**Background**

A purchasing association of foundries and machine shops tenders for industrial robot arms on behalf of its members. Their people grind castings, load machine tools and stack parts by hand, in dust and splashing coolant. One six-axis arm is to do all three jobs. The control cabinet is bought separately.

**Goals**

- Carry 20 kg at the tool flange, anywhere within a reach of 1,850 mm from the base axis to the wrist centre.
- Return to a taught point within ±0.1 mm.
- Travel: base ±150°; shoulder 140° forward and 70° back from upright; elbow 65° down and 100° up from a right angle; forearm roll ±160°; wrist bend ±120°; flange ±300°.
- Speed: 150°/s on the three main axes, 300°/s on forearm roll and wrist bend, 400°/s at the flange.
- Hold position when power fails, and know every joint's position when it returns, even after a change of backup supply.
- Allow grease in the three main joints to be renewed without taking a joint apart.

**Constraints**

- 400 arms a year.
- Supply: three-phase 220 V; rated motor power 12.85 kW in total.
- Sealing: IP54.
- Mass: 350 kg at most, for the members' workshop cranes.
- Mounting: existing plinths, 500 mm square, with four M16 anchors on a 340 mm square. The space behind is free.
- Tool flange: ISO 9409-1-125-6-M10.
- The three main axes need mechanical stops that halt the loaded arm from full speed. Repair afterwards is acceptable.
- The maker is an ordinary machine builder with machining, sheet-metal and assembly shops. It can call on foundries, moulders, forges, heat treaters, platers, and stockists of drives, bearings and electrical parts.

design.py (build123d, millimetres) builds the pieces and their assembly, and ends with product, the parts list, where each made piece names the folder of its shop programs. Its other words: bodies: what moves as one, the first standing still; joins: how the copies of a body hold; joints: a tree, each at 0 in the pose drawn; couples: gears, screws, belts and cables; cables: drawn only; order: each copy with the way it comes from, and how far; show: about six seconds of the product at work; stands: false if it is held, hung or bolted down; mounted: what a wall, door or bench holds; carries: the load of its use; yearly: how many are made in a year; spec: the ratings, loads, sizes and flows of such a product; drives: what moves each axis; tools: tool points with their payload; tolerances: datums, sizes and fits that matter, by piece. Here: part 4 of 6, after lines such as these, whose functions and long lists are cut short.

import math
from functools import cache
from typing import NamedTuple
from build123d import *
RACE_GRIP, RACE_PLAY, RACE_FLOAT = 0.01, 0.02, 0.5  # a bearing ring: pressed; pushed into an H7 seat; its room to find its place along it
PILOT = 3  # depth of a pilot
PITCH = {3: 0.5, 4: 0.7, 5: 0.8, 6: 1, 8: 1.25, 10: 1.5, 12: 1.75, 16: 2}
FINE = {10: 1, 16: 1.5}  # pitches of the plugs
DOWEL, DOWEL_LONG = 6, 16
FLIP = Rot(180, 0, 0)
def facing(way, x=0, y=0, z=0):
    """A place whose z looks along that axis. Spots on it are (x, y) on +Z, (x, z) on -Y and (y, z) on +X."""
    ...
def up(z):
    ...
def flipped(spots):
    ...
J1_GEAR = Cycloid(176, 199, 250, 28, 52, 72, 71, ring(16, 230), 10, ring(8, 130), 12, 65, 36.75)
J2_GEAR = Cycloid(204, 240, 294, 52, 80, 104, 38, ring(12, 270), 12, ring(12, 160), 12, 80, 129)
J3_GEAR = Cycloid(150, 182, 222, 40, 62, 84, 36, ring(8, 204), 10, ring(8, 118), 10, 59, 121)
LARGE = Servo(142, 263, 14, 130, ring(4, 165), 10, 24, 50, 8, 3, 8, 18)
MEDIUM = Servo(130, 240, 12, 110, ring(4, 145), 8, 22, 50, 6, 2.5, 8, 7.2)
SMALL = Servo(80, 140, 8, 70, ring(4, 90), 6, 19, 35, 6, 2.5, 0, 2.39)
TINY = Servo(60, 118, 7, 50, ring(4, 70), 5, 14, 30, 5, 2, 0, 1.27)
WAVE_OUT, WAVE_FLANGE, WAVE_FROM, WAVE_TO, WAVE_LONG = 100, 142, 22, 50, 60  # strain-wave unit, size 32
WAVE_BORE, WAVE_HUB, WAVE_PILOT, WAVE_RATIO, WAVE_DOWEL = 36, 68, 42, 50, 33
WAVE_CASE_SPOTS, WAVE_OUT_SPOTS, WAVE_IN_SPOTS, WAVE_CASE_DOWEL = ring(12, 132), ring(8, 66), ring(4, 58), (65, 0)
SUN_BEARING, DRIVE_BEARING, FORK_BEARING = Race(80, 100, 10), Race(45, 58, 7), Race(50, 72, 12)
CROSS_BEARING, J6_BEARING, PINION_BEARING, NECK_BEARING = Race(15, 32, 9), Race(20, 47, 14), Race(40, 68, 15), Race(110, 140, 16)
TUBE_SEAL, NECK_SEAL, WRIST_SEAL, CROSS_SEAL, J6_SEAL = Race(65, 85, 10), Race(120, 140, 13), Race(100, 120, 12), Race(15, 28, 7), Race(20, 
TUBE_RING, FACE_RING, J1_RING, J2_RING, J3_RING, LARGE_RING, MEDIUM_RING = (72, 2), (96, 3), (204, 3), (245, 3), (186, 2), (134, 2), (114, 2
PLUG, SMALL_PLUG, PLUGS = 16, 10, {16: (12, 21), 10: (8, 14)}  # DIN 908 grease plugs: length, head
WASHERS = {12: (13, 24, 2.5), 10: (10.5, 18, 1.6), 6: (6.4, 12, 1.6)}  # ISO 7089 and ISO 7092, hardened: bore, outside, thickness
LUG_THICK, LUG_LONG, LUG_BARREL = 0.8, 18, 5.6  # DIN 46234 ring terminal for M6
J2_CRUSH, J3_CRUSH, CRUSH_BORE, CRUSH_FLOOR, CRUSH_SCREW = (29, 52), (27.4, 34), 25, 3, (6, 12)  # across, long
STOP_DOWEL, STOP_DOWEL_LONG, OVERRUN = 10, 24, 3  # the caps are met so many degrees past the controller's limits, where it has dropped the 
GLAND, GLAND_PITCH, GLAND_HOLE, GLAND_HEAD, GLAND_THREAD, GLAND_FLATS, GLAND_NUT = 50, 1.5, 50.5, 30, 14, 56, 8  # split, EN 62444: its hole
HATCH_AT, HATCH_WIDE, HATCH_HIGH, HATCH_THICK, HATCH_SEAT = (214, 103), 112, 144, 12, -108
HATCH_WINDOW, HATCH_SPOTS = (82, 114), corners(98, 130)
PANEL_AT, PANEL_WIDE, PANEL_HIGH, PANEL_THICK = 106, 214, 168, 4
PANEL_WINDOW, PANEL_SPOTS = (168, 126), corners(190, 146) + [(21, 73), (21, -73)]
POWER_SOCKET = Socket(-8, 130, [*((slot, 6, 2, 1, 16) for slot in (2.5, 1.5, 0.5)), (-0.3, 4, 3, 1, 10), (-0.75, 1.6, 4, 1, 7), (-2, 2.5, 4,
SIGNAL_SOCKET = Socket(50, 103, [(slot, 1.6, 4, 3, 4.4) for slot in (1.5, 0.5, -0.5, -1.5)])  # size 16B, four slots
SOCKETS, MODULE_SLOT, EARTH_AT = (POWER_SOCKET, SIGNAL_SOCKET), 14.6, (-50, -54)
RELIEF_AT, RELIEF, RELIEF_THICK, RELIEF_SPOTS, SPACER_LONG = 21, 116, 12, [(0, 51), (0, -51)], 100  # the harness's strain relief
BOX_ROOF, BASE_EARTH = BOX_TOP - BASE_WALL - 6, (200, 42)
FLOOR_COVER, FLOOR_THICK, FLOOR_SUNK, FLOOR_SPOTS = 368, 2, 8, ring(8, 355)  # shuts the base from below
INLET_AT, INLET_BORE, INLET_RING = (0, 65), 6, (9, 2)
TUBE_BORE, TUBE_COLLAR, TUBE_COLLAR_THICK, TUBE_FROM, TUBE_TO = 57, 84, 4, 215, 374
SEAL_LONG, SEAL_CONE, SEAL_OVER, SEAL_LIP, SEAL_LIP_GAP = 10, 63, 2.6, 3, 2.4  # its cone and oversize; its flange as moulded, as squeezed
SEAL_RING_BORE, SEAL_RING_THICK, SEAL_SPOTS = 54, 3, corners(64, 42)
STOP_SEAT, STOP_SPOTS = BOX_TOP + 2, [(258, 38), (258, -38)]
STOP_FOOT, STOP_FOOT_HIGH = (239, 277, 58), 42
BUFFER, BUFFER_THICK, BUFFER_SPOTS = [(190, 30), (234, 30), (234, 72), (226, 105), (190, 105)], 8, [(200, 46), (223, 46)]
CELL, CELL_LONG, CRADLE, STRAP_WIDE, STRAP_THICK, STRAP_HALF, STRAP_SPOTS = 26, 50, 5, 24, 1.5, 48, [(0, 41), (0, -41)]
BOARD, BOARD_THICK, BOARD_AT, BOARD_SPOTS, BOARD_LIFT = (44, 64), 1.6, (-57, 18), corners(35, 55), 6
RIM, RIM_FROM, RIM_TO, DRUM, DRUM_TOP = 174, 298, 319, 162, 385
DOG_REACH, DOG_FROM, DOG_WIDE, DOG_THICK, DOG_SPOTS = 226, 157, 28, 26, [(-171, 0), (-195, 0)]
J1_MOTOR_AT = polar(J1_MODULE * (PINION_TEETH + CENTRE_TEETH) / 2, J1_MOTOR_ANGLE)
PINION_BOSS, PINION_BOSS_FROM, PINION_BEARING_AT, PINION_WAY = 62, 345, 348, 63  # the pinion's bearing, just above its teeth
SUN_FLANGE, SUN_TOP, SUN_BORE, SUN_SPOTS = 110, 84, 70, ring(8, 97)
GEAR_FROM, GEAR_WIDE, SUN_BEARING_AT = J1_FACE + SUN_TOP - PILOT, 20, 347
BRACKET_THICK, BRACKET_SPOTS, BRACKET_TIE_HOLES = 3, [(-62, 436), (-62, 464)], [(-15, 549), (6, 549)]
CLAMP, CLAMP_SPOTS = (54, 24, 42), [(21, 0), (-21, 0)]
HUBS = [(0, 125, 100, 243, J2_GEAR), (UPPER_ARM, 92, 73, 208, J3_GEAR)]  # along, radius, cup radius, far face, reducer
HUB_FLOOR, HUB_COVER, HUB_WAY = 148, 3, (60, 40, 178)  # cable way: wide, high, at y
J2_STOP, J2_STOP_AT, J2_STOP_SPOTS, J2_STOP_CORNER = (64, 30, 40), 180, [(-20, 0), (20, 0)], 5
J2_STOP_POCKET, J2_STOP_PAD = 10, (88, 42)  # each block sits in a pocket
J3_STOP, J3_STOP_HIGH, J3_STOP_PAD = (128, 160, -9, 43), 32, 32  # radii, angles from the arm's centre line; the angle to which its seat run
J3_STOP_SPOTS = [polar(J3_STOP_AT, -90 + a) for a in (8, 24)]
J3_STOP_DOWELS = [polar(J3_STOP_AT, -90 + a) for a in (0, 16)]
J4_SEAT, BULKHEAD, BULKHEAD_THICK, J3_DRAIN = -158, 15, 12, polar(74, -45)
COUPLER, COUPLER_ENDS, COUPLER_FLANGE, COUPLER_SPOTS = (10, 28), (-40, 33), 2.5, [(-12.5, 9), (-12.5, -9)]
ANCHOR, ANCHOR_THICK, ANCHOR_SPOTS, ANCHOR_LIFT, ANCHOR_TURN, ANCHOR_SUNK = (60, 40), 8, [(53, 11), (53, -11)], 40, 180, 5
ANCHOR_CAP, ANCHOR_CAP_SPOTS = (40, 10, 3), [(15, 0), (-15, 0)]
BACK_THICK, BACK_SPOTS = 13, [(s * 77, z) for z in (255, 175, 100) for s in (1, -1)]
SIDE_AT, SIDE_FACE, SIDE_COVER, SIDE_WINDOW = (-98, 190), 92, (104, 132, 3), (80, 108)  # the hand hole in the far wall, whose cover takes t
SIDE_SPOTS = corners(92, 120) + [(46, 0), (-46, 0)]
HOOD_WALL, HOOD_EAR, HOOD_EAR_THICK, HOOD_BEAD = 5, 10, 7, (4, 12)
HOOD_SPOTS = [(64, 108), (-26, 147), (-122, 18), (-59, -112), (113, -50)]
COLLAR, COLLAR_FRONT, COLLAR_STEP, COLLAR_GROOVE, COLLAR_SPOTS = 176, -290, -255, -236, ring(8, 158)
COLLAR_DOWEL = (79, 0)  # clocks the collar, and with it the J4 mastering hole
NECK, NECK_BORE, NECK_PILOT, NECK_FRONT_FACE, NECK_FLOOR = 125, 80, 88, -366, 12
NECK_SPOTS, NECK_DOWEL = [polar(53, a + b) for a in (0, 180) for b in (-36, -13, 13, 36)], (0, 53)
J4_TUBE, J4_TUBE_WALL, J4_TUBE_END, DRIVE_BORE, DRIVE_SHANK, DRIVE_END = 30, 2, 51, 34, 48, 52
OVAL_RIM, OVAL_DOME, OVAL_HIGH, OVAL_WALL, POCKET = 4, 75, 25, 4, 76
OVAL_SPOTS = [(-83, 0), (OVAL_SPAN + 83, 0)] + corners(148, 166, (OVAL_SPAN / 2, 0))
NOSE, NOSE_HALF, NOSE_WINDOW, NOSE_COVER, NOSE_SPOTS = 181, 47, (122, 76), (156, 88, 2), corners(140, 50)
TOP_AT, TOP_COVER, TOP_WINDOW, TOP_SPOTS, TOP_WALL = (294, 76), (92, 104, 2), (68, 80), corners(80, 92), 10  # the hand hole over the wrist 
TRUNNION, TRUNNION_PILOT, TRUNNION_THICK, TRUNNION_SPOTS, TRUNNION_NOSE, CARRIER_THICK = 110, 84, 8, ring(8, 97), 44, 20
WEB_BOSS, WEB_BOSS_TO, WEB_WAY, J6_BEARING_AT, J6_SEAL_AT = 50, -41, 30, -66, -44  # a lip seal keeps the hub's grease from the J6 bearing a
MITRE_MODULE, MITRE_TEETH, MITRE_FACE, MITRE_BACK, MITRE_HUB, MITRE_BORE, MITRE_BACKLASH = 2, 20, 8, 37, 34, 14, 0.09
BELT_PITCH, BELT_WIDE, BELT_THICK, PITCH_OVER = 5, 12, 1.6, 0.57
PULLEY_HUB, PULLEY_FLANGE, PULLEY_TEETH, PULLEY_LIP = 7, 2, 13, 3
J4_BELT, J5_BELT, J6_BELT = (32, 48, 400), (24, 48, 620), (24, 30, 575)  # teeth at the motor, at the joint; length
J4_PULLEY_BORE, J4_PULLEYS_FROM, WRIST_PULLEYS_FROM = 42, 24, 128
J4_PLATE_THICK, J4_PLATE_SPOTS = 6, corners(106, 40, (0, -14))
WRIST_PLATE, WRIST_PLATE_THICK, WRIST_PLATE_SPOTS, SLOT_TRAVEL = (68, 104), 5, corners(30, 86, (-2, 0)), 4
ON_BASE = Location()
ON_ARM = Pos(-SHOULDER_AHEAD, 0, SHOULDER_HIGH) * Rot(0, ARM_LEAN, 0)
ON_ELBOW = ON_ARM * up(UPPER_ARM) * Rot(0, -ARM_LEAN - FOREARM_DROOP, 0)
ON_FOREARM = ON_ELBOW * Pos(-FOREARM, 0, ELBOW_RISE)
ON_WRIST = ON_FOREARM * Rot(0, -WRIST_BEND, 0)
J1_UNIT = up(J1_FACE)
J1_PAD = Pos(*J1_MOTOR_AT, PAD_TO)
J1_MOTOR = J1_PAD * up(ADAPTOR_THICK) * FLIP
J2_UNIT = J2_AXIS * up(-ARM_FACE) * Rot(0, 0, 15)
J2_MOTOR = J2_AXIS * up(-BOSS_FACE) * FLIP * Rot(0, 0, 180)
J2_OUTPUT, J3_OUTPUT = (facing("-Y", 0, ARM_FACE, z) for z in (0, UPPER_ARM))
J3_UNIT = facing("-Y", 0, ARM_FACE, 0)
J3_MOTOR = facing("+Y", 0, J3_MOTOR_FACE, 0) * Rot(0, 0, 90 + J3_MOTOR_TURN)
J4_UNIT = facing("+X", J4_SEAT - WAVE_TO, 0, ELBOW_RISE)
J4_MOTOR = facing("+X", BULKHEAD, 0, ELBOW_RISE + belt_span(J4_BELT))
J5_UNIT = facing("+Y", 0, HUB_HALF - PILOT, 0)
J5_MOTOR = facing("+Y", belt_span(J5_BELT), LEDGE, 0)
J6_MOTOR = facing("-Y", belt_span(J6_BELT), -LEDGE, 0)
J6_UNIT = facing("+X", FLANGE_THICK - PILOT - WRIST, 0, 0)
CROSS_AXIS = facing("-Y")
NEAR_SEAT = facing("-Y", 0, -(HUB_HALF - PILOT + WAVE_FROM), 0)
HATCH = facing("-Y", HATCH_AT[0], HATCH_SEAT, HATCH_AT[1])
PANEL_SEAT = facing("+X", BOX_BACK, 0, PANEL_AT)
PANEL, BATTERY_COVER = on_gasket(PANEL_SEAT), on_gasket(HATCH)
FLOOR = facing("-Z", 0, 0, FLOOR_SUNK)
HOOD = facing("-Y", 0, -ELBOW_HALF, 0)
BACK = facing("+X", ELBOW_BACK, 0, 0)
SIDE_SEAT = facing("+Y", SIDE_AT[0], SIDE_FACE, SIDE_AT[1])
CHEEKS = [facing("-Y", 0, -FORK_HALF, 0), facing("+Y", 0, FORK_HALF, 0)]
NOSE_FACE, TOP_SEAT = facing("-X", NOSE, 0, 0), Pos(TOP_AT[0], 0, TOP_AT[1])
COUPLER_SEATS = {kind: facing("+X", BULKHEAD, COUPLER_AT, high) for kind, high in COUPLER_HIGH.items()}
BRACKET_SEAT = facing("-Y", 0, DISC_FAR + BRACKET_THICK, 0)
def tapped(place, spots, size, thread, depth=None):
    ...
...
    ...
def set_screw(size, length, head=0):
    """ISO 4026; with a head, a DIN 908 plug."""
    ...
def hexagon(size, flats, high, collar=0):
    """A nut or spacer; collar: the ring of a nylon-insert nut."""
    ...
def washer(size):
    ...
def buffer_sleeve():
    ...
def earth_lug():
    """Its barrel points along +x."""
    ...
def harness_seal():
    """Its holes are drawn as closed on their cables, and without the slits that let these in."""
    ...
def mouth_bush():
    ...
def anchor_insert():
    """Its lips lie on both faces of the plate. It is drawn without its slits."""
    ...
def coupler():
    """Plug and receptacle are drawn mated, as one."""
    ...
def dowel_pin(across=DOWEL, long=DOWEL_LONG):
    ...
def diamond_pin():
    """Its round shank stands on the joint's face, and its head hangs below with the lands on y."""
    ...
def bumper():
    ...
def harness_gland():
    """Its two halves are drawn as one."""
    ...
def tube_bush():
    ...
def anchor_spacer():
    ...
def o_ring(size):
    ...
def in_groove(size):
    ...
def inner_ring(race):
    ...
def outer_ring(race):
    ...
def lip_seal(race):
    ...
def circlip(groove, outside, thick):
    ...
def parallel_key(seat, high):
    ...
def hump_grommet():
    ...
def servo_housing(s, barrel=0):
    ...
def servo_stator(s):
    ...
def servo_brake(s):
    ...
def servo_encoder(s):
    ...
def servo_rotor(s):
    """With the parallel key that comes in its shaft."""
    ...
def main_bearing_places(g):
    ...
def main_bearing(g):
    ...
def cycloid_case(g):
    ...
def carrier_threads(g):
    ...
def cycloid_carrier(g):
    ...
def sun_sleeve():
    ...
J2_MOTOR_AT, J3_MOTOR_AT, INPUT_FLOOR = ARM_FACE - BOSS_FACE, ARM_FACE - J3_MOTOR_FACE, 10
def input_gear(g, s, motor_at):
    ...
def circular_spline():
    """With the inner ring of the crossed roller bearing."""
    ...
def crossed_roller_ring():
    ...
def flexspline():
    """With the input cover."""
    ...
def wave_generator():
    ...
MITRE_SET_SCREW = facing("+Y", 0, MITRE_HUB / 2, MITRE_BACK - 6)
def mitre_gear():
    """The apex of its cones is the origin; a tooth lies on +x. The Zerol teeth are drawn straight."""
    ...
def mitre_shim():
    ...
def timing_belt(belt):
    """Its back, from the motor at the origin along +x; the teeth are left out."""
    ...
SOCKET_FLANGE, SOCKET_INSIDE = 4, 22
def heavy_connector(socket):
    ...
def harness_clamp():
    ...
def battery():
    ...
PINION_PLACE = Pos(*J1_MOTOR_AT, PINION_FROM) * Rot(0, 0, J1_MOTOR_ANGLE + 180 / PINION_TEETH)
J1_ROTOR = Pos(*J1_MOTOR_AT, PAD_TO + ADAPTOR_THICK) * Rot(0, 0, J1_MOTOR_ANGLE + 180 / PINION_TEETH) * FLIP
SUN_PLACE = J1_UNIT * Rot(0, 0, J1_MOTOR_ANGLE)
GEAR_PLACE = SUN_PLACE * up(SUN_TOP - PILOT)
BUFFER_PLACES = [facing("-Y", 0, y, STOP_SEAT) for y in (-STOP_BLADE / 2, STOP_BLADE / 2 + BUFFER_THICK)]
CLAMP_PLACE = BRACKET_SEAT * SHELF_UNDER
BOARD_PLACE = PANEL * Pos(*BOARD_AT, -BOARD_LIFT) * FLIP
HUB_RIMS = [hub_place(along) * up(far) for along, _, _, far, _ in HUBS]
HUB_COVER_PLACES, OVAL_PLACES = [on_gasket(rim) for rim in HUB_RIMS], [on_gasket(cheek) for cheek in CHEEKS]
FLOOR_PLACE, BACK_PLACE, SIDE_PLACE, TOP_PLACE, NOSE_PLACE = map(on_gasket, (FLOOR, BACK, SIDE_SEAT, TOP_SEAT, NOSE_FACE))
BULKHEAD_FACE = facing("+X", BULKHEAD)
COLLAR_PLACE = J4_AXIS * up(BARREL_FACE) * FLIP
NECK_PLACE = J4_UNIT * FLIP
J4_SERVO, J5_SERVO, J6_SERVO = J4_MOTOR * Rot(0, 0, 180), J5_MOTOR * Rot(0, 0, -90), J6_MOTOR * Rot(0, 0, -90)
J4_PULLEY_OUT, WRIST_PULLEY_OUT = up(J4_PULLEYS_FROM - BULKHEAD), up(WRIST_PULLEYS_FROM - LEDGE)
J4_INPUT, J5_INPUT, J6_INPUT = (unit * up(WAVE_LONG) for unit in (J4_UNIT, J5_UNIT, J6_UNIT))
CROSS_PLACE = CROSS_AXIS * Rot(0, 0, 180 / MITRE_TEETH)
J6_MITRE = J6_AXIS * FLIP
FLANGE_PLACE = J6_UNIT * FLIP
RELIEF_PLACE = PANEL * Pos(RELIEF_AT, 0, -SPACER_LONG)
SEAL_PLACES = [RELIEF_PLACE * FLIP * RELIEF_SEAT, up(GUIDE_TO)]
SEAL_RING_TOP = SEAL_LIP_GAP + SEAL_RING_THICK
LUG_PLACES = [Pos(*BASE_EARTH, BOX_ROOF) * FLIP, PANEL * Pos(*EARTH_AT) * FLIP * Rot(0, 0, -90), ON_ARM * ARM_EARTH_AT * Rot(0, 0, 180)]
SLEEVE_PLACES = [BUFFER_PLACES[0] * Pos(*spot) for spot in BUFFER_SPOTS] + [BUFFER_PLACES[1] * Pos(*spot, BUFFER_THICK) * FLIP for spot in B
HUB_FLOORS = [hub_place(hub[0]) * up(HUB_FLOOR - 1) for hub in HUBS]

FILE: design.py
GREASE_PLACES = [PEDESTAL_PLUG_AT, ON_WRIST * WRIST_PLUG_AT, BOSS_PLUG_AT, J1_OUTLET_AT, ON_ELBOW * J3_DRAIN_AT, J1_INLET, ON_WRIST * WRIST_OUTLET]
ONE = [(0, 0)]


def spots_on(face, places, spots):
    """The spots of several places, as they lie on one face."""
    return [tuple((face.inverse() * place * Pos(*spot)).position)[:2] for place in places for spot in spots]


SCREWS = {
    "J1 carrier screw": (ON_BASE, DECK_SCREWS, J1_GEAR.out_spots, 12, 40),
    "J1 case screw": (ON_BASE, J1_UNIT * up(J1_GEAR.flange_from) * FLIP, J1_GEAR.case_spots, 10, 35),
    "Centre gear screw": (ON_BASE, GEAR_PLACE * up(GEAR_WIDE - 6), SUN_SPOTS, 5, 20),
    "Pinion screw": (ON_BASE, PINION_PLACE * up(PINION_FLOOR - 11) * FLIP, ONE, 8, 25),
    "J1 motor screw": (ON_BASE, J1_MOTOR * up(-LARGE.flange) * FLIP, LARGE.spots, 10, 40),
    "Dog screw": (ON_BASE, DOG_PLACE * up(DOG_THICK - STOP_SUNK), DOG_SPOTS, 12, 35),
    "J1 stop screw": (ON_BASE, up(STOP_SEAT + STOP_FOOT_HIGH - STOP_SUNK), STOP_SPOTS, 12, 45),
    "Near buffer screw": (ON_BASE, BUFFER_PLACES[0] * up(BUFFER_THICK + SLEEVE_LIP), BUFFER_SPOTS, 6, 16),
    "Far buffer screw": (ON_BASE, BUFFER_PLACES[1] * FLIP * up(SLEEVE_LIP), flipped(BUFFER_SPOTS), 6, 16),
    "Floor cover screw": (ON_BASE, FLOOR_PLACE * up(FLOOR_THICK), FLOOR_SPOTS, 4, 10),
    "Panel screw": (ON_BASE, PANEL * up(PANEL_THICK), PANEL_SPOTS, 5, 14),
    "Connector screw": (ON_BASE, PANEL * up(PANEL_THICK + SOCKET_FLANGE), SOCKET_SCREW_SPOTS, 4, 8),
    "Earth screw": (ON_BASE, PANEL * up(PANEL_THICK), [EARTH_AT], 6, 12),
    "Base earth screw": (ON_BASE, up(STOP_SEAT), [BASE_EARTH], 6, 25),
    "Spacer screw": (ON_BASE, PANEL * up(PANEL_THICK), SPACER_SPOTS, 5, 12),
    "Relief screw": (ON_BASE, RELIEF_PLACE * FLIP * up(RELIEF_THICK), RELIEF_SPOTS, 5, 20),
    "Relief seal screw": (ON_BASE, SEAL_PLACES[0] * up(SEAL_RING_TOP), SEAL_SPOTS, 4, 16),
    "Guide seal screw": (ON_BASE, SEAL_PLACES[1] * up(SEAL_RING_TOP), SEAL_SPOTS, 4, 16),
    "Board screw": (ON_BASE, BOARD_PLACE * up(BOARD_THICK), BOARD_SPOTS, 3, 6),
    "Battery cover screw": (ON_BASE, BATTERY_COVER * up(HATCH_THICK - HATCH_SUNK), HATCH_SPOTS, 4, 16),
    "Strap screw": (ON_BASE, BATTERY_COVER * FLIP * up(STRAP_THICK), STRAP_SPOTS, 4, 8),
    "Bracket screw": (ON_BASE, BRACKET_SEAT * FLIP, flipped(BRACKET_SPOTS), 6, 12),
    "Clamp screw": (ON_BASE, CLAMP_PLACE * up(CLAMP[2]), CLAMP_SPOTS, 5, 55),
    "J2 case screw": (ON_BASE, J2_UNIT * up(J2_GEAR.flange_from) * FLIP, J2_GEAR.case_spots, 12, 50),
    "J2 motor screw": (ON_BASE, J2_MOTOR * up(-LARGE.flange) * FLIP, LARGE.spots, 10, 30),
    "J2 input screw": (ON_BASE, J2_MOTOR * up(LARGE.shaft_long + INPUT_FLOOR), ONE, 8, 25),
    "J2 carrier screw": (ON_ARM, HUB_FLOORS[0] * up(WASHERS[12][2]), J2_GEAR.out_spots, 12, 40),
    "J3 carrier screw": (ON_ARM, HUB_FLOORS[1] * up(WASHERS[10][2]), J3_GEAR.out_spots, 10, 35),
    "Arm earth screw": (ON_ARM, ARM_EARTH_AT * up(LUG_THICK), ONE, 6, 10),
    "Shoulder cover screw": (ON_ARM, HUB_COVER_PLACES[0] * up(HUB_COVER), hub_spots(*HUBS[0][1:3]), 5, 14),
    "Hub cover screw": (ON_ARM, HUB_COVER_PLACES[1] * up(HUB_COVER), hub_spots(*HUBS[1][1:3]), 5, 14),
    "J2 stop screw": (ON_ARM, ARM_SIDE * up(J2_STOP[2] - J2_STOP_POCKET - BLOCK_SUNK), spots_on(ARM_SIDE, J2_STOP_SEATS, J2_STOP_SPOTS), 10, 45),
    "J3 stop screw": (ON_ARM, J3_STOP_SEAT * up(J3_STOP_HIGH - BLOCK_SUNK), J3_STOP_SPOTS, 10, 40),
    "J3 case screw": (ON_ELBOW, J3_UNIT * up(J3_GEAR.flange_from) * FLIP, J3_GEAR.case_spots, 10, 40),
    "J3 motor screw": (ON_ELBOW, J3_MOTOR * up(-MEDIUM.flange) * FLIP, MEDIUM.spots, 8, 25),
    "J3 input screw": (ON_ELBOW, J3_MOTOR * up(MEDIUM.shaft_long + INPUT_FLOOR), ONE, 8, 25),
    "Motor cover screw": (ON_ELBOW, HOOD * up(HOOD_EAR_THICK), HOOD_SPOTS, 5, 16),
    "Rear cover screw": (ON_ELBOW, BACK_PLACE * up(BACK_THICK - BACK_SUNK), BACK_SPOTS, 5, 20),
    "Side cover screw": (ON_ELBOW, SIDE_PLACE * up(SIDE_COVER[2]), SIDE_SPOTS, 4, 16),
    "J4 unit screw": (ON_ELBOW, J4_UNIT * up(WAVE_FROM) * FLIP, WAVE_CASE_SPOTS, 5, 40),
    "J4 shaft screw": (ON_ELBOW, J4_INPUT * up(SHAFT_FLANGE), WAVE_IN_SPOTS, 4, 12),
    "J4 motor screw": (ON_ELBOW, J4_SERVO * up(-SMALL.flange) * FLIP, SMALL.spots, 6, 14),
    "Coupler screw": (ON_ELBOW, BULKHEAD_FACE * up(COUPLER_FLANGE), spots_on(BULKHEAD_FACE, COUPLER_SEATS.values(), COUPLER_SPOTS), 4, 10),
    "Elbow anchor screw": (ON_ELBOW, ELBOW_ANCHOR * up(ANCHOR_LIFT + ANCHOR_THICK), ANCHOR_SPOTS, 4, 16),
    "Elbow cap screw": (ON_ELBOW, ELBOW_ANCHOR * up(ANCHOR_LIFT) * ANCHOR_MOUTH * up(ANCHOR_CAP[2]), ANCHOR_CAP_SPOTS, 4, 12),
    "J4 plate screw": (ON_ELBOW, J4_MOTOR * up(J4_PLATE_THICK), J4_PLATE_SPOTS, 6, 16),
    "Collar screw": (ON_ELBOW, COLLAR_PLACE * up(COLLAR_LONG - COLLAR_SUNK), COLLAR_SPOTS, 6, 50),
    "Neck screw": (ON_ELBOW, NECK_PLACE * up(NECK_FLOOR), WAVE_OUT_SPOTS, 6, 25),
    "Forearm screw": (ON_FOREARM, STUB_SCREWS * up(WASHERS[6][2]), NECK_SPOTS, 6, 30),
    "Forearm anchor screw": (ON_FOREARM, ANCHOR_SCREWS * up(-ANCHOR_SUNK), ANCHOR_SPOTS, 4, 16),
    "Forearm plate screw": (ON_FOREARM, FORK_ANCHOR * up(ANCHOR_LIFT + ANCHOR_THICK), ANCHOR_SPOTS, 4, 16),
    "Forearm cap screw": (ON_FOREARM, FORK_ANCHOR * up(ANCHOR_LIFT) * ANCHOR_MOUTH * up(ANCHOR_CAP[2]), ANCHOR_CAP_SPOTS, 4, 12),
    "Nose cover screw": (ON_FOREARM, NOSE_PLACE * up(NOSE_COVER[2]), NOSE_SPOTS, 4, 10),
    "Top cover screw": (ON_FOREARM, TOP_PLACE * up(TOP_COVER[2]), TOP_SPOTS, 4, 12),
    "J5 unit screw": (ON_FOREARM, J5_UNIT * up(WAVE_TO), WAVE_CASE_SPOTS, 5, 40),
    "J5 pulley screw": (ON_FOREARM, J5_INPUT * up(J5_PULLEY_TOP - J5_PULLEY_SUNK), WAVE_IN_SPOTS, 4, 20),
    "Carrier screw": (ON_FOREARM, NEAR_SEAT * up(CARRIER_THICK), WAVE_CASE_SPOTS, 5, 30),
    "J5 motor screw": (ON_FOREARM, J5_SERVO * up(-TINY.flange) * FLIP, TINY.spots, 5, 12),
    "J6 motor screw": (ON_FOREARM, J6_SERVO * up(-TINY.flange) * FLIP, TINY.spots, 5, 12),
    "J5 plate screw": (ON_FOREARM, J5_MOTOR * up(WRIST_PLATE_THICK), WRIST_PLATE_SPOTS, 5, 12),
    "J6 plate screw": (ON_FOREARM, J6_MOTOR * up(WRIST_PLATE_THICK), WRIST_PLATE_SPOTS, 5, 12),
    "Near cover screw": (ON_FOREARM, OVAL_PLACES[0] * up(OVAL_RIM - OVAL_SUNK), OVAL_SPOTS, 5, 14),
    "Far cover screw": (ON_FOREARM, OVAL_PLACES[1] * up(OVAL_RIM - OVAL_SUNK), OVAL_SPOTS, 5, 14),
    "Wrist screw": (ON_WRIST, HUB_SCREWS * up(WASHERS[6][2]), WAVE_OUT_SPOTS, 6, 25),
    "Trunnion screw": (ON_WRIST, TRUNNION_SEAT * up(TRUNNION_THICK), TRUNNION_SPOTS, 5, 16),
    "J6 shaft screw": (ON_WRIST, J6_INPUT * up(SHAFT_FLANGE), WAVE_IN_SPOTS, 4, 12),
    "J6 unit screw": (ON_WRIST, WRIST_FRONT * up(CAP_LONG - CAP_SUNK), WAVE_CASE_SPOTS, 5, 50),
    "Flange screw": (ON_WRIST, FLANGE_PLACE * up(FLANGE_FLOOR - FLANGE_SUNK), WAVE_OUT_SPOTS, 6, 20),
}


def screws(name):
    link, place, spots, size, length = SCREWS[name]
    return [link * place * Pos(*spot) * socket_screw(size, length) for spot in spots]


def copies_at(places, piece):
    return [place * piece for place in places]


LARGE_PLACES = [J1_MOTOR, J2_MOTOR]
TINY_PLACES = [ON_FOREARM * J5_SERVO, ON_FOREARM * J6_SERVO]
WAVE_FIXED = [ON_ELBOW * J4_UNIT, ON_FOREARM * J5_UNIT, ON_WRIST * J6_UNIT]
WAVE_OUTPUTS = [ON_ELBOW * J4_UNIT, ON_WRIST * J5_UNIT, ON_WRIST * J6_UNIT]
CARRIERS = [J1_UNIT, ON_ARM * J2_OUTPUT, ON_ARM * J3_OUTPUT]
DOWEL_PLACES = [place * Pos(*at, -DOWEL_LONG / 2) for place, at in ((ON_FOREARM * STUB_FACE, NECK_DOWEL), (ON_ELBOW * COLLAR_PLACE, COLLAR_DOWEL))]
DIAMOND_PLACES = [place * Pos(*at) for place, at in (  # each with its lands across the line to its pilot
    *zip(CARRIERS, [(g.dowel_at, 0) for g in (J1_GEAR, J2_GEAR, J3_GEAR)]),
    (J1_CASE_SEAT, J1_GEAR.case_dowel), (J2_CASE_SEAT, J2_GEAR.case_dowel), (ON_ELBOW * J3_CASE_SEAT, J3_GEAR.case_dowel),
    *((place * face, WAVE_CASE_DOWEL) for place, face in zip(WAVE_FIXED, (up(WAVE_TO) * FLIP, up(WAVE_FROM), up(WAVE_TO) * FLIP))), (WAVE_FIXED[2] * up(WAVE_FROM), WAVE_CASE_DOWEL),
    *((place, (WAVE_DOWEL, 0)) for place in WAVE_OUTPUTS))]
CRUSH_PLACES = J2_CRUSH_SEATS + [ON_ARM * J3_STOP_SEAT * seat for seat in J3_CRUSH_SEATS]

BUMPER_PLACES = [place * up(long) for place, (_, long) in zip(CRUSH_PLACES, (J2_CRUSH, J2_CRUSH, J3_CRUSH, J3_CRUSH))]
CROSS_BEARING_PLACES = [ON_WRIST * CROSS_AXIS * up(z) for z in (TRUNNION_FROM, TRUNNION_TO - CROSS_BEARING.width)]
MITRE_PLACES = [ON_WRIST * CROSS_PLACE, ON_WRIST * J6_MITRE]
MOTOR_PULLEY_PLACES = [place * WRIST_PULLEY_OUT for place in TINY_PLACES]
J4_MOTOR_PULLEY_PLACE = ON_ELBOW * J4_SERVO * J4_PULLEY_OUT
J4_PULLEY_PLACE, J6_PULLEY_PLACE = ON_ELBOW * J4_AXIS * up(J4_PULLEYS_FROM), ON_WRIST * CROSS_PLACE * up(WRIST_PULLEYS_FROM)
SET_SCREW_PLACES = [place * facing("+Y", 0, bore / 2 + SET_SCREW_LONG, z) for place, bore, z in (
    (J4_MOTOR_PULLEY_PLACE, SMALL.shaft, PULLEY_HUB / 2), (MOTOR_PULLEY_PLACES[0], TINY.shaft, PULLEY_HUB / 2), (MOTOR_PULLEY_PLACES[1], TINY.shaft, PULLEY_HUB / 2),
    (J6_PULLEY_PLACE, MITRE_BORE - SLIP, PULLEY_HUB / 2), *((place, MITRE_BORE - SLIP, MITRE_SET_SCREW.position.Z) for place in MITRE_PLACES))]
KEY_PLACES = [ON_WRIST * CROSS_PLACE * key_place(seat) for seat in CROSS_KEYSEATS] + [ON_WRIST * J6_INPUT * key_place(J6_KEYSEATS[0])]
GLAND_SEATS = [ON_ARM * place for place in HUB_COVER_PLACES] + [ON_ELBOW * SIDE_PLACE]
ANCHOR_PLACES = [ON_ELBOW * ELBOW_ANCHOR * up(ANCHOR_LIFT), ON_FOREARM * FORK_ANCHOR * up(ANCHOR_LIFT)]
BUSH_PLACES = [ON_ELBOW * J4_AXIS * up(J4_TUBE_END), ON_ELBOW * NECK_PLACE * up(NECK_FLOOR)]
CELL_PLACES = [BATTERY_COVER * facing("+X", 0, v, CRADLE - CELL / 2) for v in (CELL / 2 + 0.1, -CELL / 2 - 0.1)]
FORK_BEARING_PLACE = NEAR_SEAT * up(CARRIER_THICK - PILOT - FORK_BEARING.width)
DRIVE_BEARING_PLACE = ON_ELBOW * J4_AXIS * up(BULKHEAD - DRIVE_BEARING.width)
J6_BEARING_PLACE = ON_WRIST * J6_AXIS * up(J6_BEARING_AT)
PINION_BEARING_PLACE, NECK_BEARING_PLACE = Pos(*J1_MOTOR_AT, PINION_BEARING_AT), ON_ELBOW * NECK_PLACE * up(NECK_BEARING_AT)

if __name__ == "__main__":
    assembly = Compound(children=[
        ON_BASE * make_base(),  # Base-1
        FLOOR * make_floor_gasket(),  # Floor gasket-1
        FLOOR_PLACE * make_floor_cover(),  # Floor cover-1
        J1_UNIT * make_j1_cable_tube(),  # J1 cable tube-1
        up(TUBE_FROM) * FLIP * mouth_bush(),  # Mouth bush-1
        up(DRUM_TOP) * make_cable_guide(),  # Cable guide-1
        *copies_at(SEAL_PLACES, harness_seal()),  # Harness seal
        *copies_at([place * up(SEAL_LIP_GAP) for place in SEAL_PLACES], make_seal_ring()),  # Seal ring
        up(STOP_SEAT) * make_j1_stop(),  # J1 stop-1
        *copies_at(BUFFER_PLACES, make_stop_buffer()),  # Stop buffer
        *copies_at(SLEEVE_PLACES, buffer_sleeve()),  # Buffer sleeve
        PANEL_SEAT * make_panel_gasket(),  # Panel gasket-1
        PANEL * make_connector_panel(),  # Connector panel-1
        PANEL * Pos(POWER_SOCKET.at, 0, PANEL_THICK) * heavy_connector(POWER_SOCKET),  # Heavy connector-1
        PANEL * Pos(SIGNAL_SOCKET.at, 0, PANEL_THICK) * heavy_connector(SIGNAL_SOCKET),  # Signal connector-1
        *copies_at([RELIEF_PLACE * Pos(*spot) for spot in RELIEF_SPOTS], hexagon(5, 8, SPACER_LONG)),  # Spacer
        RELIEF_PLACE * FLIP * make_relief_plate(),  # Relief plate-1
        *copies_at(LUG_PLACES, earth_lug()),  # Earth lug
        *copies_at([place * up(LUG_THICK) for place in LUG_PLACES[:2]], hexagon(6, 10, 5.2)),  # Earth nut
        *copies_at([PANEL * Pos(*spot, PANEL_THICK) * FLIP for spot in STANDOFF_SPOTS], tube(3, STANDOFF_HOLE, 0, PANEL_THICK + BOARD_LIFT)),  # Standoff
        BOARD_PLACE * make_battery_board(),  # Battery board-1
        HATCH * make_battery_gasket(),  # Battery gasket-1
        BATTERY_COVER * make_battery_cover(),  # Battery cover-1
        BATTERY_COVER * FLIP * make_battery_strap(),  # Battery strap-1
        *copies_at(CELL_PLACES, battery()),  # Battery
        J1_UNIT * cycloid_case(J1_GEAR),  # J1 reducer case-1
        J1_UNIT * cycloid_carrier(J1_GEAR),  # J1 reducer carrier-1
        *copies_at([J1_UNIT * place for place in main_bearing_places(J1_GEAR)], main_bearing(J1_GEAR)),  # J1 main bearing
        SUN_PLACE * sun_sleeve(),  # J1 sun sleeve-1
        GEAR_PLACE * make_centre_gear(),  # Centre gear-1
        up(SUN_BEARING_AT) * inner_ring(SUN_BEARING),  # Sun bearing inner-1
        up(SUN_BEARING_AT) * outer_ring(SUN_BEARING),  # Sun bearing outer-1
        up(TUBE_SEAL_AT) * lip_seal(TUBE_SEAL),  # Tube seal-1
        ON_BASE * make_turret(),  # Turret-1
        DOG_PLACE * make_j1_dog(),  # J1 dog-1
        J1_PAD * make_j1_motor_plate(),  # J1 motor plate-1
        PINION_PLACE * make_j1_pinion(),  # J1 pinion-1
        PINION_BEARING_PLACE * inner_ring(PINION_BEARING),  # Pinion bearing inner-1
        PINION_BEARING_PLACE * outer_ring(PINION_BEARING),  # Pinion bearing outer-1
        *copies_at(LARGE_PLACES, servo_housing(LARGE, barrel=52)),  # Large servo housing
        *copies_at(LARGE_PLACES, servo_stator(LARGE)),  # Large servo stator
        *copies_at(LARGE_PLACES, servo_brake(LARGE)),  # Large servo brake
        *copies_at(LARGE_PLACES, servo_encoder(LARGE)),  # Large servo encoder
        *copies_at([J1_ROTOR, J2_MOTOR], servo_rotor(LARGE)),  # Large servo rotor
        BRACKET_SEAT * make_cable_bracket(),  # Cable bracket-1
        CLAMP_PLACE * harness_clamp(),  # Harness clamp-1
        *copies_at([CLAMP_PLACE * Pos(*spot, -BRACKET_THICK) * FLIP for spot in CLAMP_SPOTS], hexagon(5, 8, 4.7, collar=1.5)),  # Clamp nut
        J2_UNIT * cycloid_case(J2_GEAR),  # J2 reducer case-1
        CARRIERS[1] * cycloid_carrier(J2_GEAR),  # J2 reducer carrier-1
        *copies_at([J2_UNIT * place for place in main_bearing_places(J2_GEAR)], main_bearing(J2_GEAR)),  # J2 main bearing
        J2_MOTOR * up(J2_MOTOR_AT) * FLIP * input_gear(J2_GEAR, LARGE, J2_MOTOR_AT),  # J2 input gear-1
        ON_ARM * make_upper_arm(),  # Upper arm-1
        *copies_at([ON_ARM * HUB_FLOORS[0] * Pos(*spot) for spot in J2_GEAR.out_spots], washer(J2_GEAR.out_screw)),  # J2 washer
        *copies_at([ON_ARM * HUB_FLOORS[1] * Pos(*spot) for spot in J3_GEAR.out_spots], washer(J3_GEAR.out_screw)),  # J3 washer
        ON_ARM * HUB_RIMS[0] * make_shoulder_gasket(),  # Shoulder gasket-1
        ON_ARM * HUB_RIMS[1] * make_elbow_hub_gasket(),  # Elbow hub gasket-1
        ON_ARM * HUB_COVER_PLACES[0] * make_shoulder_cover(),  # Shoulder cover-1
        ON_ARM * HUB_COVER_PLACES[1] * make_elbow_hub_cover(),  # Elbow hub cover-1
        *copies_at([seat * up(HUB_COVER) for seat in GLAND_SEATS], harness_gland()),  # Harness gland
        *copies_at([seat * FLIP for seat in GLAND_SEATS], hexagon(GLAND, GLAND_FLATS, GLAND_NUT)),  # Gland nut
        ON_ELBOW * HUMP_SEAT * hump_grommet(),  # Grommet-1
        *copies_at([ON_ARM * seat for seat in J2_STOP_SEATS], make_j2_stop()),  # J2 stop
        ON_ARM * J3_STOP_SEAT * make_j3_stop(),  # J3 stop-1
        *copies_at([ON_ARM * J3_STOP_SEAT * Pos(*spot, -STOP_DOWEL_LONG / 2) for spot in J3_STOP_DOWELS], dowel_pin(STOP_DOWEL, STOP_DOWEL_LONG)),  # Stop dowel
        *copies_at(CRUSH_PLACES[:2], make_j2_crush_tube()),  # J2 crush tube
        *copies_at(CRUSH_PLACES[2:], make_j3_crush_tube()),  # J3 crush tube
        *copies_at([place * up(CRUSH_FLOOR) for place in CRUSH_PLACES], socket_screw(*CRUSH_SCREW)),  # Crush screw
        *copies_at(BUMPER_PLACES, bumper()),  # Bumper
        ON_ELBOW * J3_UNIT * cycloid_case(J3_GEAR),  # J3 reducer case-1
        CARRIERS[2] * cycloid_carrier(J3_GEAR),  # J3 reducer carrier-1
        *copies_at([ON_ELBOW * J3_UNIT * place for place in main_bearing_places(J3_GEAR)], main_bearing(J3_GEAR)),  # J3 main bearing
        ON_ELBOW * J3_MOTOR * up(J3_MOTOR_AT) * FLIP * input_gear(J3_GEAR, MEDIUM, J3_MOTOR_AT),  # J3 input gear-1
        ON_ELBOW * make_elbow_housing(),  # Elbow housing-1
        ON_ELBOW * J3_MOTOR * servo_housing(MEDIUM),  # J3 servo housing-1
        ON_ELBOW * J3_MOTOR * servo_stator(MEDIUM),  # J3 servo stator-1
        ON_ELBOW * J3_MOTOR * servo_brake(MEDIUM),  # J3 servo brake-1
        ON_ELBOW * J3_MOTOR * servo_encoder(MEDIUM),  # J3 servo encoder-1
        ON_ELBOW * J3_MOTOR * servo_rotor(MEDIUM),  # J3 servo rotor-1
        ON_ELBOW * HOOD * make_motor_cover(),  # Motor cover-1
        ON_ELBOW * BACK * make_rear_gasket(),  # Rear gasket-1
        ON_ELBOW * BACK_PLACE * make_rear_cover(),  # Rear cover-1
        ON_ELBOW * SIDE_SEAT * make_side_gasket(),  # Side gasket-1
        ON_ELBOW * SIDE_PLACE * make_side_cover(),  # Side cover-1
        ON_ELBOW * COUPLER_SEATS["power"] * coupler(),  # Wrist coupler-1
        ON_ELBOW * COUPLER_SEATS["encoder"] * coupler(),  # Encoder coupler-1
        *copies_at(ANCHOR_PLACES, make_anchor_plate()),  # Anchor plate
        *copies_at([ON_ELBOW * ELBOW_ANCHOR * Pos(*spot) for spot in ANCHOR_SPOTS], anchor_spacer()),  # Anchor spacer
        *copies_at([ON_FOREARM * FORK_ANCHOR * Pos(*spot) for spot in ANCHOR_SPOTS], hexagon(4, 7, ANCHOR_LIFT)),  # Forearm spacer
        *copies_at(ANCHOR_PLACES, anchor_insert()),  # Anchor grommet
        *copies_at([place * ANCHOR_MOUTH for place in ANCHOR_PLACES], make_anchor_cap()),  # Anchor cap
        ON_ELBOW * J4_SERVO * servo_housing(SMALL),  # J4 servo housing-1
        ON_ELBOW * J4_SERVO * servo_stator(SMALL),  # J4 servo stator-1
        ON_ELBOW * J4_SERVO * servo_brake(SMALL),  # J4 servo brake-1
        ON_ELBOW * J4_SERVO * servo_encoder(SMALL),  # J4 servo encoder-1
        ON_ELBOW * J4_SERVO * servo_rotor(SMALL),  # J4 servo rotor-1
        ON_ELBOW * J4_MOTOR * make_j4_motor_plate(),  # J4 motor plate-1
        J4_MOTOR_PULLEY_PLACE * make_j4_motor_pulley(),  # J4 motor pulley-1
        ON_ELBOW * J4_MOTOR * J4_PULLEY_OUT * up(BELT_FROM) * Rot(0, 0, -90) * timing_belt(J4_BELT),  # J4 belt-1
        J4_PULLEY_PLACE * make_j4_pulley(),  # J4 pulley-1
        ON_ELBOW * J4_INPUT * make_j4_drive_shaft(),  # J4 drive shaft-1
        ON_ELBOW * J4_AXIS * make_shaft_guard(),  # Shaft guard-1
        ON_ELBOW * J4_INPUT * key_place(DRIVE_KEYSEATS[0]) * parallel_key(DRIVE_KEYSEATS[0], 4),  # J4 key-1
        ON_ELBOW * J4_INPUT * up(DRIVE_CLIP) * circlip(DRIVE_SHAPE.grooves[0][0], 45.4, 0.8),  # J4 circlip-1
        DRIVE_BEARING_PLACE * inner_ring(DRIVE_BEARING),  # Drive bearing inner-1
        DRIVE_BEARING_PLACE * outer_ring(DRIVE_BEARING),  # Drive bearing outer-1
        *copies_at(WAVE_FIXED, flexspline()),  # Flexspline
        *copies_at(WAVE_FIXED, crossed_roller_ring()),  # Crossed roller bearing
        *copies_at(WAVE_FIXED, wave_generator()),  # Wave generator
        *copies_at(WAVE_OUTPUTS, circular_spline()),  # Circular spline
        ON_ELBOW * COLLAR_PLACE * make_collar(),  # Collar-1
        ON_ELBOW * COLLAR_PLACE * up(COLLAR_LONG - NECK_SEAL.width) * lip_seal(NECK_SEAL._replace(outside=NECK_SEAL.outside + RACE_PLAY)),  # Neck seal-1
        NECK_BEARING_PLACE * inner_ring(NECK_BEARING),  # Neck bearing inner-1
        NECK_BEARING_PLACE * outer_ring(NECK_BEARING),  # Neck bearing outer-1
        NECK_BEARING_PLACE * up(NECK_BEARING.width) * make_seal_sleeve(),  # Seal sleeve-1
        ON_ELBOW * NECK_PLACE * make_neck(),  # Neck-1
        ON_ELBOW * J4_UNIT * up(-NECK_FLOOR) * make_j4_cable_tube(),  # J4 cable tube-1
        *copies_at(BUSH_PLACES, tube_bush()),  # Tube bush
        ON_FOREARM * make_forearm(),  # Forearm-1
        *copies_at([ON_FOREARM * STUB_SCREWS * Pos(*spot) for spot in NECK_SPOTS], washer(6)),  # Forearm washer
        ON_FOREARM * NOSE_FACE * make_nose_gasket(),  # Nose gasket-1
        ON_FOREARM * NOSE_PLACE * make_nose_cover(),  # Nose cover-1
        ON_FOREARM * TOP_SEAT * make_top_gasket(),  # Top gasket-1
        ON_FOREARM * TOP_PLACE * make_top_cover(),  # Top cover-1
        *copies_at([ON_FOREARM * cheek for cheek in CHEEKS], make_oval_gasket()),  # Oval gasket
        *copies_at([ON_FOREARM * place for place in OVAL_PLACES], make_oval_cover()),  # Oval cover
        *copies_at(TINY_PLACES, servo_housing(TINY)),  # Wrist servo housing
        *copies_at(TINY_PLACES, servo_stator(TINY)),  # Wrist servo stator
        *copies_at(TINY_PLACES, servo_brake(TINY)),  # Wrist servo brake
        *copies_at(TINY_PLACES, servo_encoder(TINY)),  # Wrist servo encoder
        *copies_at(TINY_PLACES, servo_rotor(TINY)),  # Wrist servo rotor
        *copies_at([ON_FOREARM * J5_MOTOR, ON_FOREARM * J6_MOTOR], make_wrist_motor_plate()),  # Wrist motor plate
        *copies_at(MOTOR_PULLEY_PLACES, make_wrist_motor_pulley()),  # Wrist motor pulley
        ON_FOREARM * J5_MOTOR * WRIST_PULLEY_OUT * up(BELT_FROM) * Rot(0, 0, 180) * timing_belt(J5_BELT),  # J5 belt-1
        ON_FOREARM * J6_MOTOR * WRIST_PULLEY_OUT * up(BELT_FROM) * Rot(0, 0, 180) * timing_belt(J6_BELT),  # J6 belt-1
        ON_FOREARM * J5_INPUT * make_j5_pulley(),  # J5 pulley-1
        J6_PULLEY_PLACE * make_j6_pulley(),  # J6 pulley-1
        ON_FOREARM * NEAR_SEAT * make_bearing_carrier(),  # Bearing carrier-1
        ON_FOREARM * FORK_BEARING_PLACE * inner_ring(FORK_BEARING),  # Fork bearing inner-1
        ON_FOREARM * FORK_BEARING_PLACE * outer_ring(FORK_BEARING),  # Fork bearing outer-1
        *copies_at([ON_FOREARM * J5_UNIT * up(WAVE_FROM - 2) * FLIP, ON_WRIST * WRIST_FRONT * up(CAP_LONG - WRIST_SEAL.width)], lip_seal(WRIST_SEAL)),  # Wrist seal
        ON_WRIST * make_wrist_body(),  # Wrist body-1
        *copies_at([ON_WRIST * HUB_SCREWS * Pos(*spot) for spot in WAVE_OUT_SPOTS], washer(6)),  # Wrist washer
        ON_WRIST * CROSS_AXIS * make_trunnion(),  # Trunnion-1
        ON_WRIST * CROSS_PLACE * make_cross_shaft(),  # Cross shaft-1
        CROSS_BEARING_PLACES[0] * up(CROSS_BEARING.width + 2) * lip_seal(CROSS_SEAL),  # Cross seal-1
        *copies_at(CROSS_BEARING_PLACES, inner_ring(CROSS_BEARING)),  # Cross bearing inner
        *copies_at(CROSS_BEARING_PLACES, outer_ring(CROSS_BEARING)),  # Cross bearing outer
        ON_WRIST * CROSS_PLACE * up(TRUNNION_TO) * circlip(CROSS_SHAPE.grooves[0][0], 18.7, 1),  # Cross circlip-1
        *copies_at(MITRE_PLACES, mitre_gear()),  # Mitre gear
        *copies_at(MITRE_PLACES, mitre_shim()),  # Mitre shim
        *copies_at(KEY_PLACES, parallel_key(J6_KEYSEATS[0], 5)),  # Key
        *copies_at(SET_SCREW_PLACES, set_screw(SET_SCREW, SET_SCREW_LONG)),  # Set screw
        ON_WRIST * J6_INPUT * make_j6_shaft(),  # J6 shaft-1
        J6_BEARING_PLACE * inner_ring(J6_BEARING),  # J6 bearing inner-1
        J6_BEARING_PLACE * outer_ring(J6_BEARING),  # J6 bearing outer-1
        ON_WRIST * J6_AXIS * up(J6_SEAL_AT) * FLIP * lip_seal(J6_SEAL),  # J6 seal-1
        ON_WRIST * WRIST_FRONT * make_wrist_cap(),  # Wrist cap-1
        ON_WRIST * FLANGE_PLACE * make_tool_flange(),  # Tool flange-1
        *copies_at(DOWEL_PLACES, dowel_pin()),  # Dowel
        *copies_at(DIAMOND_PLACES, diamond_pin()),  # Diamond pin
        *copies_at([place * in_groove(FACE_RING) for place in CARRIERS], o_ring(FACE_RING)),  # Carrier O-ring
        J1_CASE_SEAT * in_groove(J1_RING) * o_ring(J1_RING),  # J1 O-ring-1
        COLLAR_SEAT * in_groove(TUBE_RING) * o_ring(TUBE_RING),  # Tube O-ring-1
        J1_UNIT * Pos(*INLET_AT) * in_groove(INLET_RING) * o_ring(INLET_RING),  # Inlet O-ring-1
        J1_PAD * in_groove(MEDIUM_RING) * o_ring(MEDIUM_RING),  # Pad O-ring-1
        J2_CASE_SEAT * in_groove(J2_RING) * o_ring(J2_RING),  # J2 O-ring-1
        ON_ELBOW * J3_CASE_SEAT * in_groove(J3_RING) * o_ring(J3_RING),  # J3 O-ring-1
        *copies_at([place * FLIP * in_groove(LARGE_RING) for place in LARGE_PLACES], o_ring(LARGE_RING)),  # Motor O-ring
        ON_ELBOW * HOOD * in_groove(MEDIUM_RING) * o_ring(MEDIUM_RING),  # J3 motor O-ring-1

        *copies_at([ON_ARM * floor for floor in HUB_FLOORS], set_screw(PLUG, *PLUGS[PLUG])),  # Hub plug
        *copies_at(GREASE_PLACES, set_screw(SMALL_PLUG, *PLUGS[SMALL_PLUG])),  # Grease plug
        *screws("J1 carrier screw"),  # J1 carrier screw
        *screws("J1 case screw"),  # J1 case screw
        *screws("Centre gear screw"),  # Centre gear screw
        *screws("Pinion screw"),  # Pinion screw
        *screws("J1 motor screw"),  # J1 motor screw
        *screws("Dog screw"),  # Dog screw
        *screws("J1 stop screw"),  # J1 stop screw
        *screws("Near buffer screw"),  # Near buffer screw
        *screws("Far buffer screw"),  # Far buffer screw
        *screws("Floor cover screw"),  # Floor cover screw
        *screws("Panel screw"),  # Panel screw
        *screws("Connector screw"),  # Connector screw
        *screws("Earth screw"),  # Earth screw
        *screws("Base earth screw"),  # Base earth screw
        *screws("Spacer screw"),  # Spacer screw
        *screws("Relief screw"),  # Relief screw
        *screws("Relief seal screw"),  # Relief seal screw
        *screws("Guide seal screw"),  # Guide seal screw
        *screws("Board screw"),  # Board screw
        *screws("Battery cover screw"),  # Battery cover screw
        *screws("Strap screw"),  # Strap screw
        *screws("Bracket screw"),  # Bracket screw
        *screws("Clamp screw"),  # Clamp screw
        *screws("J2 case screw"),  # J2 case screw
        *screws("J2 motor screw"),  # J2 motor screw
        *screws("J2 input screw"),  # J2 input screw
        *screws("J2 carrier screw"),  # J2 carrier screw
        *screws("J3 carrier screw"),  # J3 carrier screw
        *screws("Arm earth screw"),  # Arm earth screw
        *screws("Shoulder cover screw"),  # Shoulder cover screw
        *screws("Hub cover screw"),  # Hub cover screw
        *screws("J2 stop screw"),  # J2 stop screw
        *screws("J3 stop screw"),  # J3 stop screw
        *screws("J3 case screw"),  # J3 case screw
        *screws("J3 motor screw"),  # J3 motor screw
        *screws("J3 input screw"),  # J3 input screw
        *screws("Motor cover screw"),  # Motor cover screw
        *screws("Rear cover screw"),  # Rear cover screw
        *screws("Side cover screw"),  # Side cover screw
        *screws("J4 unit screw"),  # J4 unit screw
        *screws("J4 shaft screw"),  # J4 shaft screw
        *screws("J4 motor screw"),  # J4 motor screw
        *screws("Coupler screw"),  # Coupler screw
        *screws("Elbow anchor screw"),  # Elbow anchor screw
        *screws("Elbow cap screw"),  # Elbow cap screw
        *screws("J4 plate screw"),  # J4 plate screw
        *screws("Collar screw"),  # Collar screw
        *screws("Neck screw"),  # Neck screw
        *screws("Forearm screw"),  # Forearm screw
        *screws("Forearm anchor screw"),  # Forearm anchor screw
        *screws("Forearm plate screw"),  # Forearm plate screw
        *screws("Forearm cap screw"),  # Forearm cap screw
        *screws("Nose cover screw"),  # Nose cover screw
        *screws("Top cover screw"),  # Top cover screw
        *screws("J5 unit screw"),  # J5 unit screw
        *screws("J5 pulley screw"),  # J5 pulley screw
        *screws("Carrier screw"),  # Carrier screw
        *screws("J5 motor screw"),  # J5 motor screw
        *screws("J6 motor screw"),  # J6 motor screw
        *screws("J5 plate screw"),  # J5 plate screw
        *screws("J6 plate screw"),  # J6 plate screw
        *screws("Near cover screw"),  # Near cover screw
        *screws("Far cover screw"),  # Far cover screw
        *screws("Wrist screw"),  # Wrist screw
        *screws("Trunnion screw"),  # Trunnion screw
        *screws("J6 shaft screw"),  # J6 shaft screw
        *screws("J6 unit screw"),  # J6 unit screw
        *screws("Flange screw"),  # Flange screw
    ])


# ---- The product
GREEN, BLACK, STEEL, ALLOY = "#5ccb22 paint", "#1d1d1f paint", "steel", "aluminium"


def each(name, count=None):
    return [f"{name}-{k + 1}" for k in range(count or len(SCREWS[name][2]))]


def named(*names):
    """Copies: a set of screws by its name, any other piece's first copy if it has no number."""
    return [copy for name in names for copy in (each(name) if name in SCREWS else [name if name.rpartition("-")[2].isdigit() else f"{name}-1"])]


def spot(place, x=0, y=0, z=0):
    return [round(v, 3) for v in (place * Pos(x, y, z)).position]


def way(place, sign=1):
    return [round(sign * v, 6) for v in Plane(place).z_dir]


def made(name, material, finish):
    return {name: {"folder": name.lower().replace(" ", "_"), "material": material, "finish": finish}}


def bought(name, sold_as, finish=STEEL, grams=None, **more):
    return {name: {"bought": sold_as, "finish": finish, **({"grams": grams} if grams else {}), **more}}


def female(holes):
    return [{"male": False, "d": holes.tap, "pitch": PITCH[holes.tap], "from": spot(holes.place, *s), "to": spot(holes.place, *s, -holes.thread)} for s in holes.spots]


def male(size, pitch, length):
    return {"male": True, "d": size, "pitch": pitch, "from": [0, 0, 0], "to": [0, 0, -length]}


def servo_pieces(name, s, sold_as, brake, grams):
    tip = female(tapped(up(s.shaft_long), ONE, s.end_screw, 19)) if s.end_screw else []
    sold_as = f"AC servo motor {sold_as}, {s.frame} frame, 220 V, IP65 with oil seal on the shaft, 24 V brake of {brake} N m and 17-bit absolute encoder"
    return (bought(f"{name} servo housing", sold_as, BLACK, 0.3 * grams) | bought(f"{name} servo stator", sold_as, "copper", 0.38 * grams)
            | bought(f"{name} servo rotor", sold_as, STEEL, 0.2 * grams, threads=tip) | bought(f"{name} servo brake", sold_as, "zinc steel", 0.1 * grams)
            | bought(f"{name} servo encoder", sold_as, "black plastic", 0.02 * grams))


def cycloid_pieces(axis, g, sold_as, grams, driver, **more):
    sold_as = f"cycloidal reducer {sold_as}, ratio {g.ratio}"
    return (bought(f"{axis} reducer case", sold_as, "blackened steel", 0.385 * grams) | bought(f"{axis} reducer carrier", sold_as, STEEL, 0.5 * grams, threads=female(carrier_threads(g)))
            | bought(f"{axis} main bearing", sold_as, "chrome", 0.04 * grams) | bought(f"{axis} {driver[0]}", sold_as, STEEL, driver[1], **more))


def bearing_pieces(name, sold_as, grams):
    return bought(f"{name} bearing inner", sold_as, grams=0.4 * grams) | bought(f"{name} bearing outer", sold_as, grams=0.6 * grams)


def seal_piece(name, race, grams):
    return bought(name, f"rotary lip seal {race.bore}x{race.outside}x{race.width} FKM", "black rubber", grams, material="rubber FKM")


def ring_piece(name, size):
    return bought(name, f"ORING {size[0]}x{size[1]}", "black rubber", material="rubber NBR")


def belt_piece(name, belt):
    return bought(name, f"timing belt HTD {belt[2]}-5M-{BELT_WIDE}", "black rubber", round(belt[2] * 0.045), material="rubber CR")


def plug_piece(name, size, finish):
    return bought(name, f"grease plug DIN 908 M{size}x{FINE[size]} with sealing ring", finish, round(0.08 * size ** 2), threads=[male(size, FINE[size], PLUGS[size][0])])


WAVE_UNIT = f"strain wave reducer, hollow shaft unit size 32, ratio {WAVE_RATIO}, with crossed roller bearing"
PAINTED_SCREWS = ("Battery cover screw", "Motor cover screw", "J1 stop screw", "Top cover screw", "Guide seal screw")
PIECES = {}
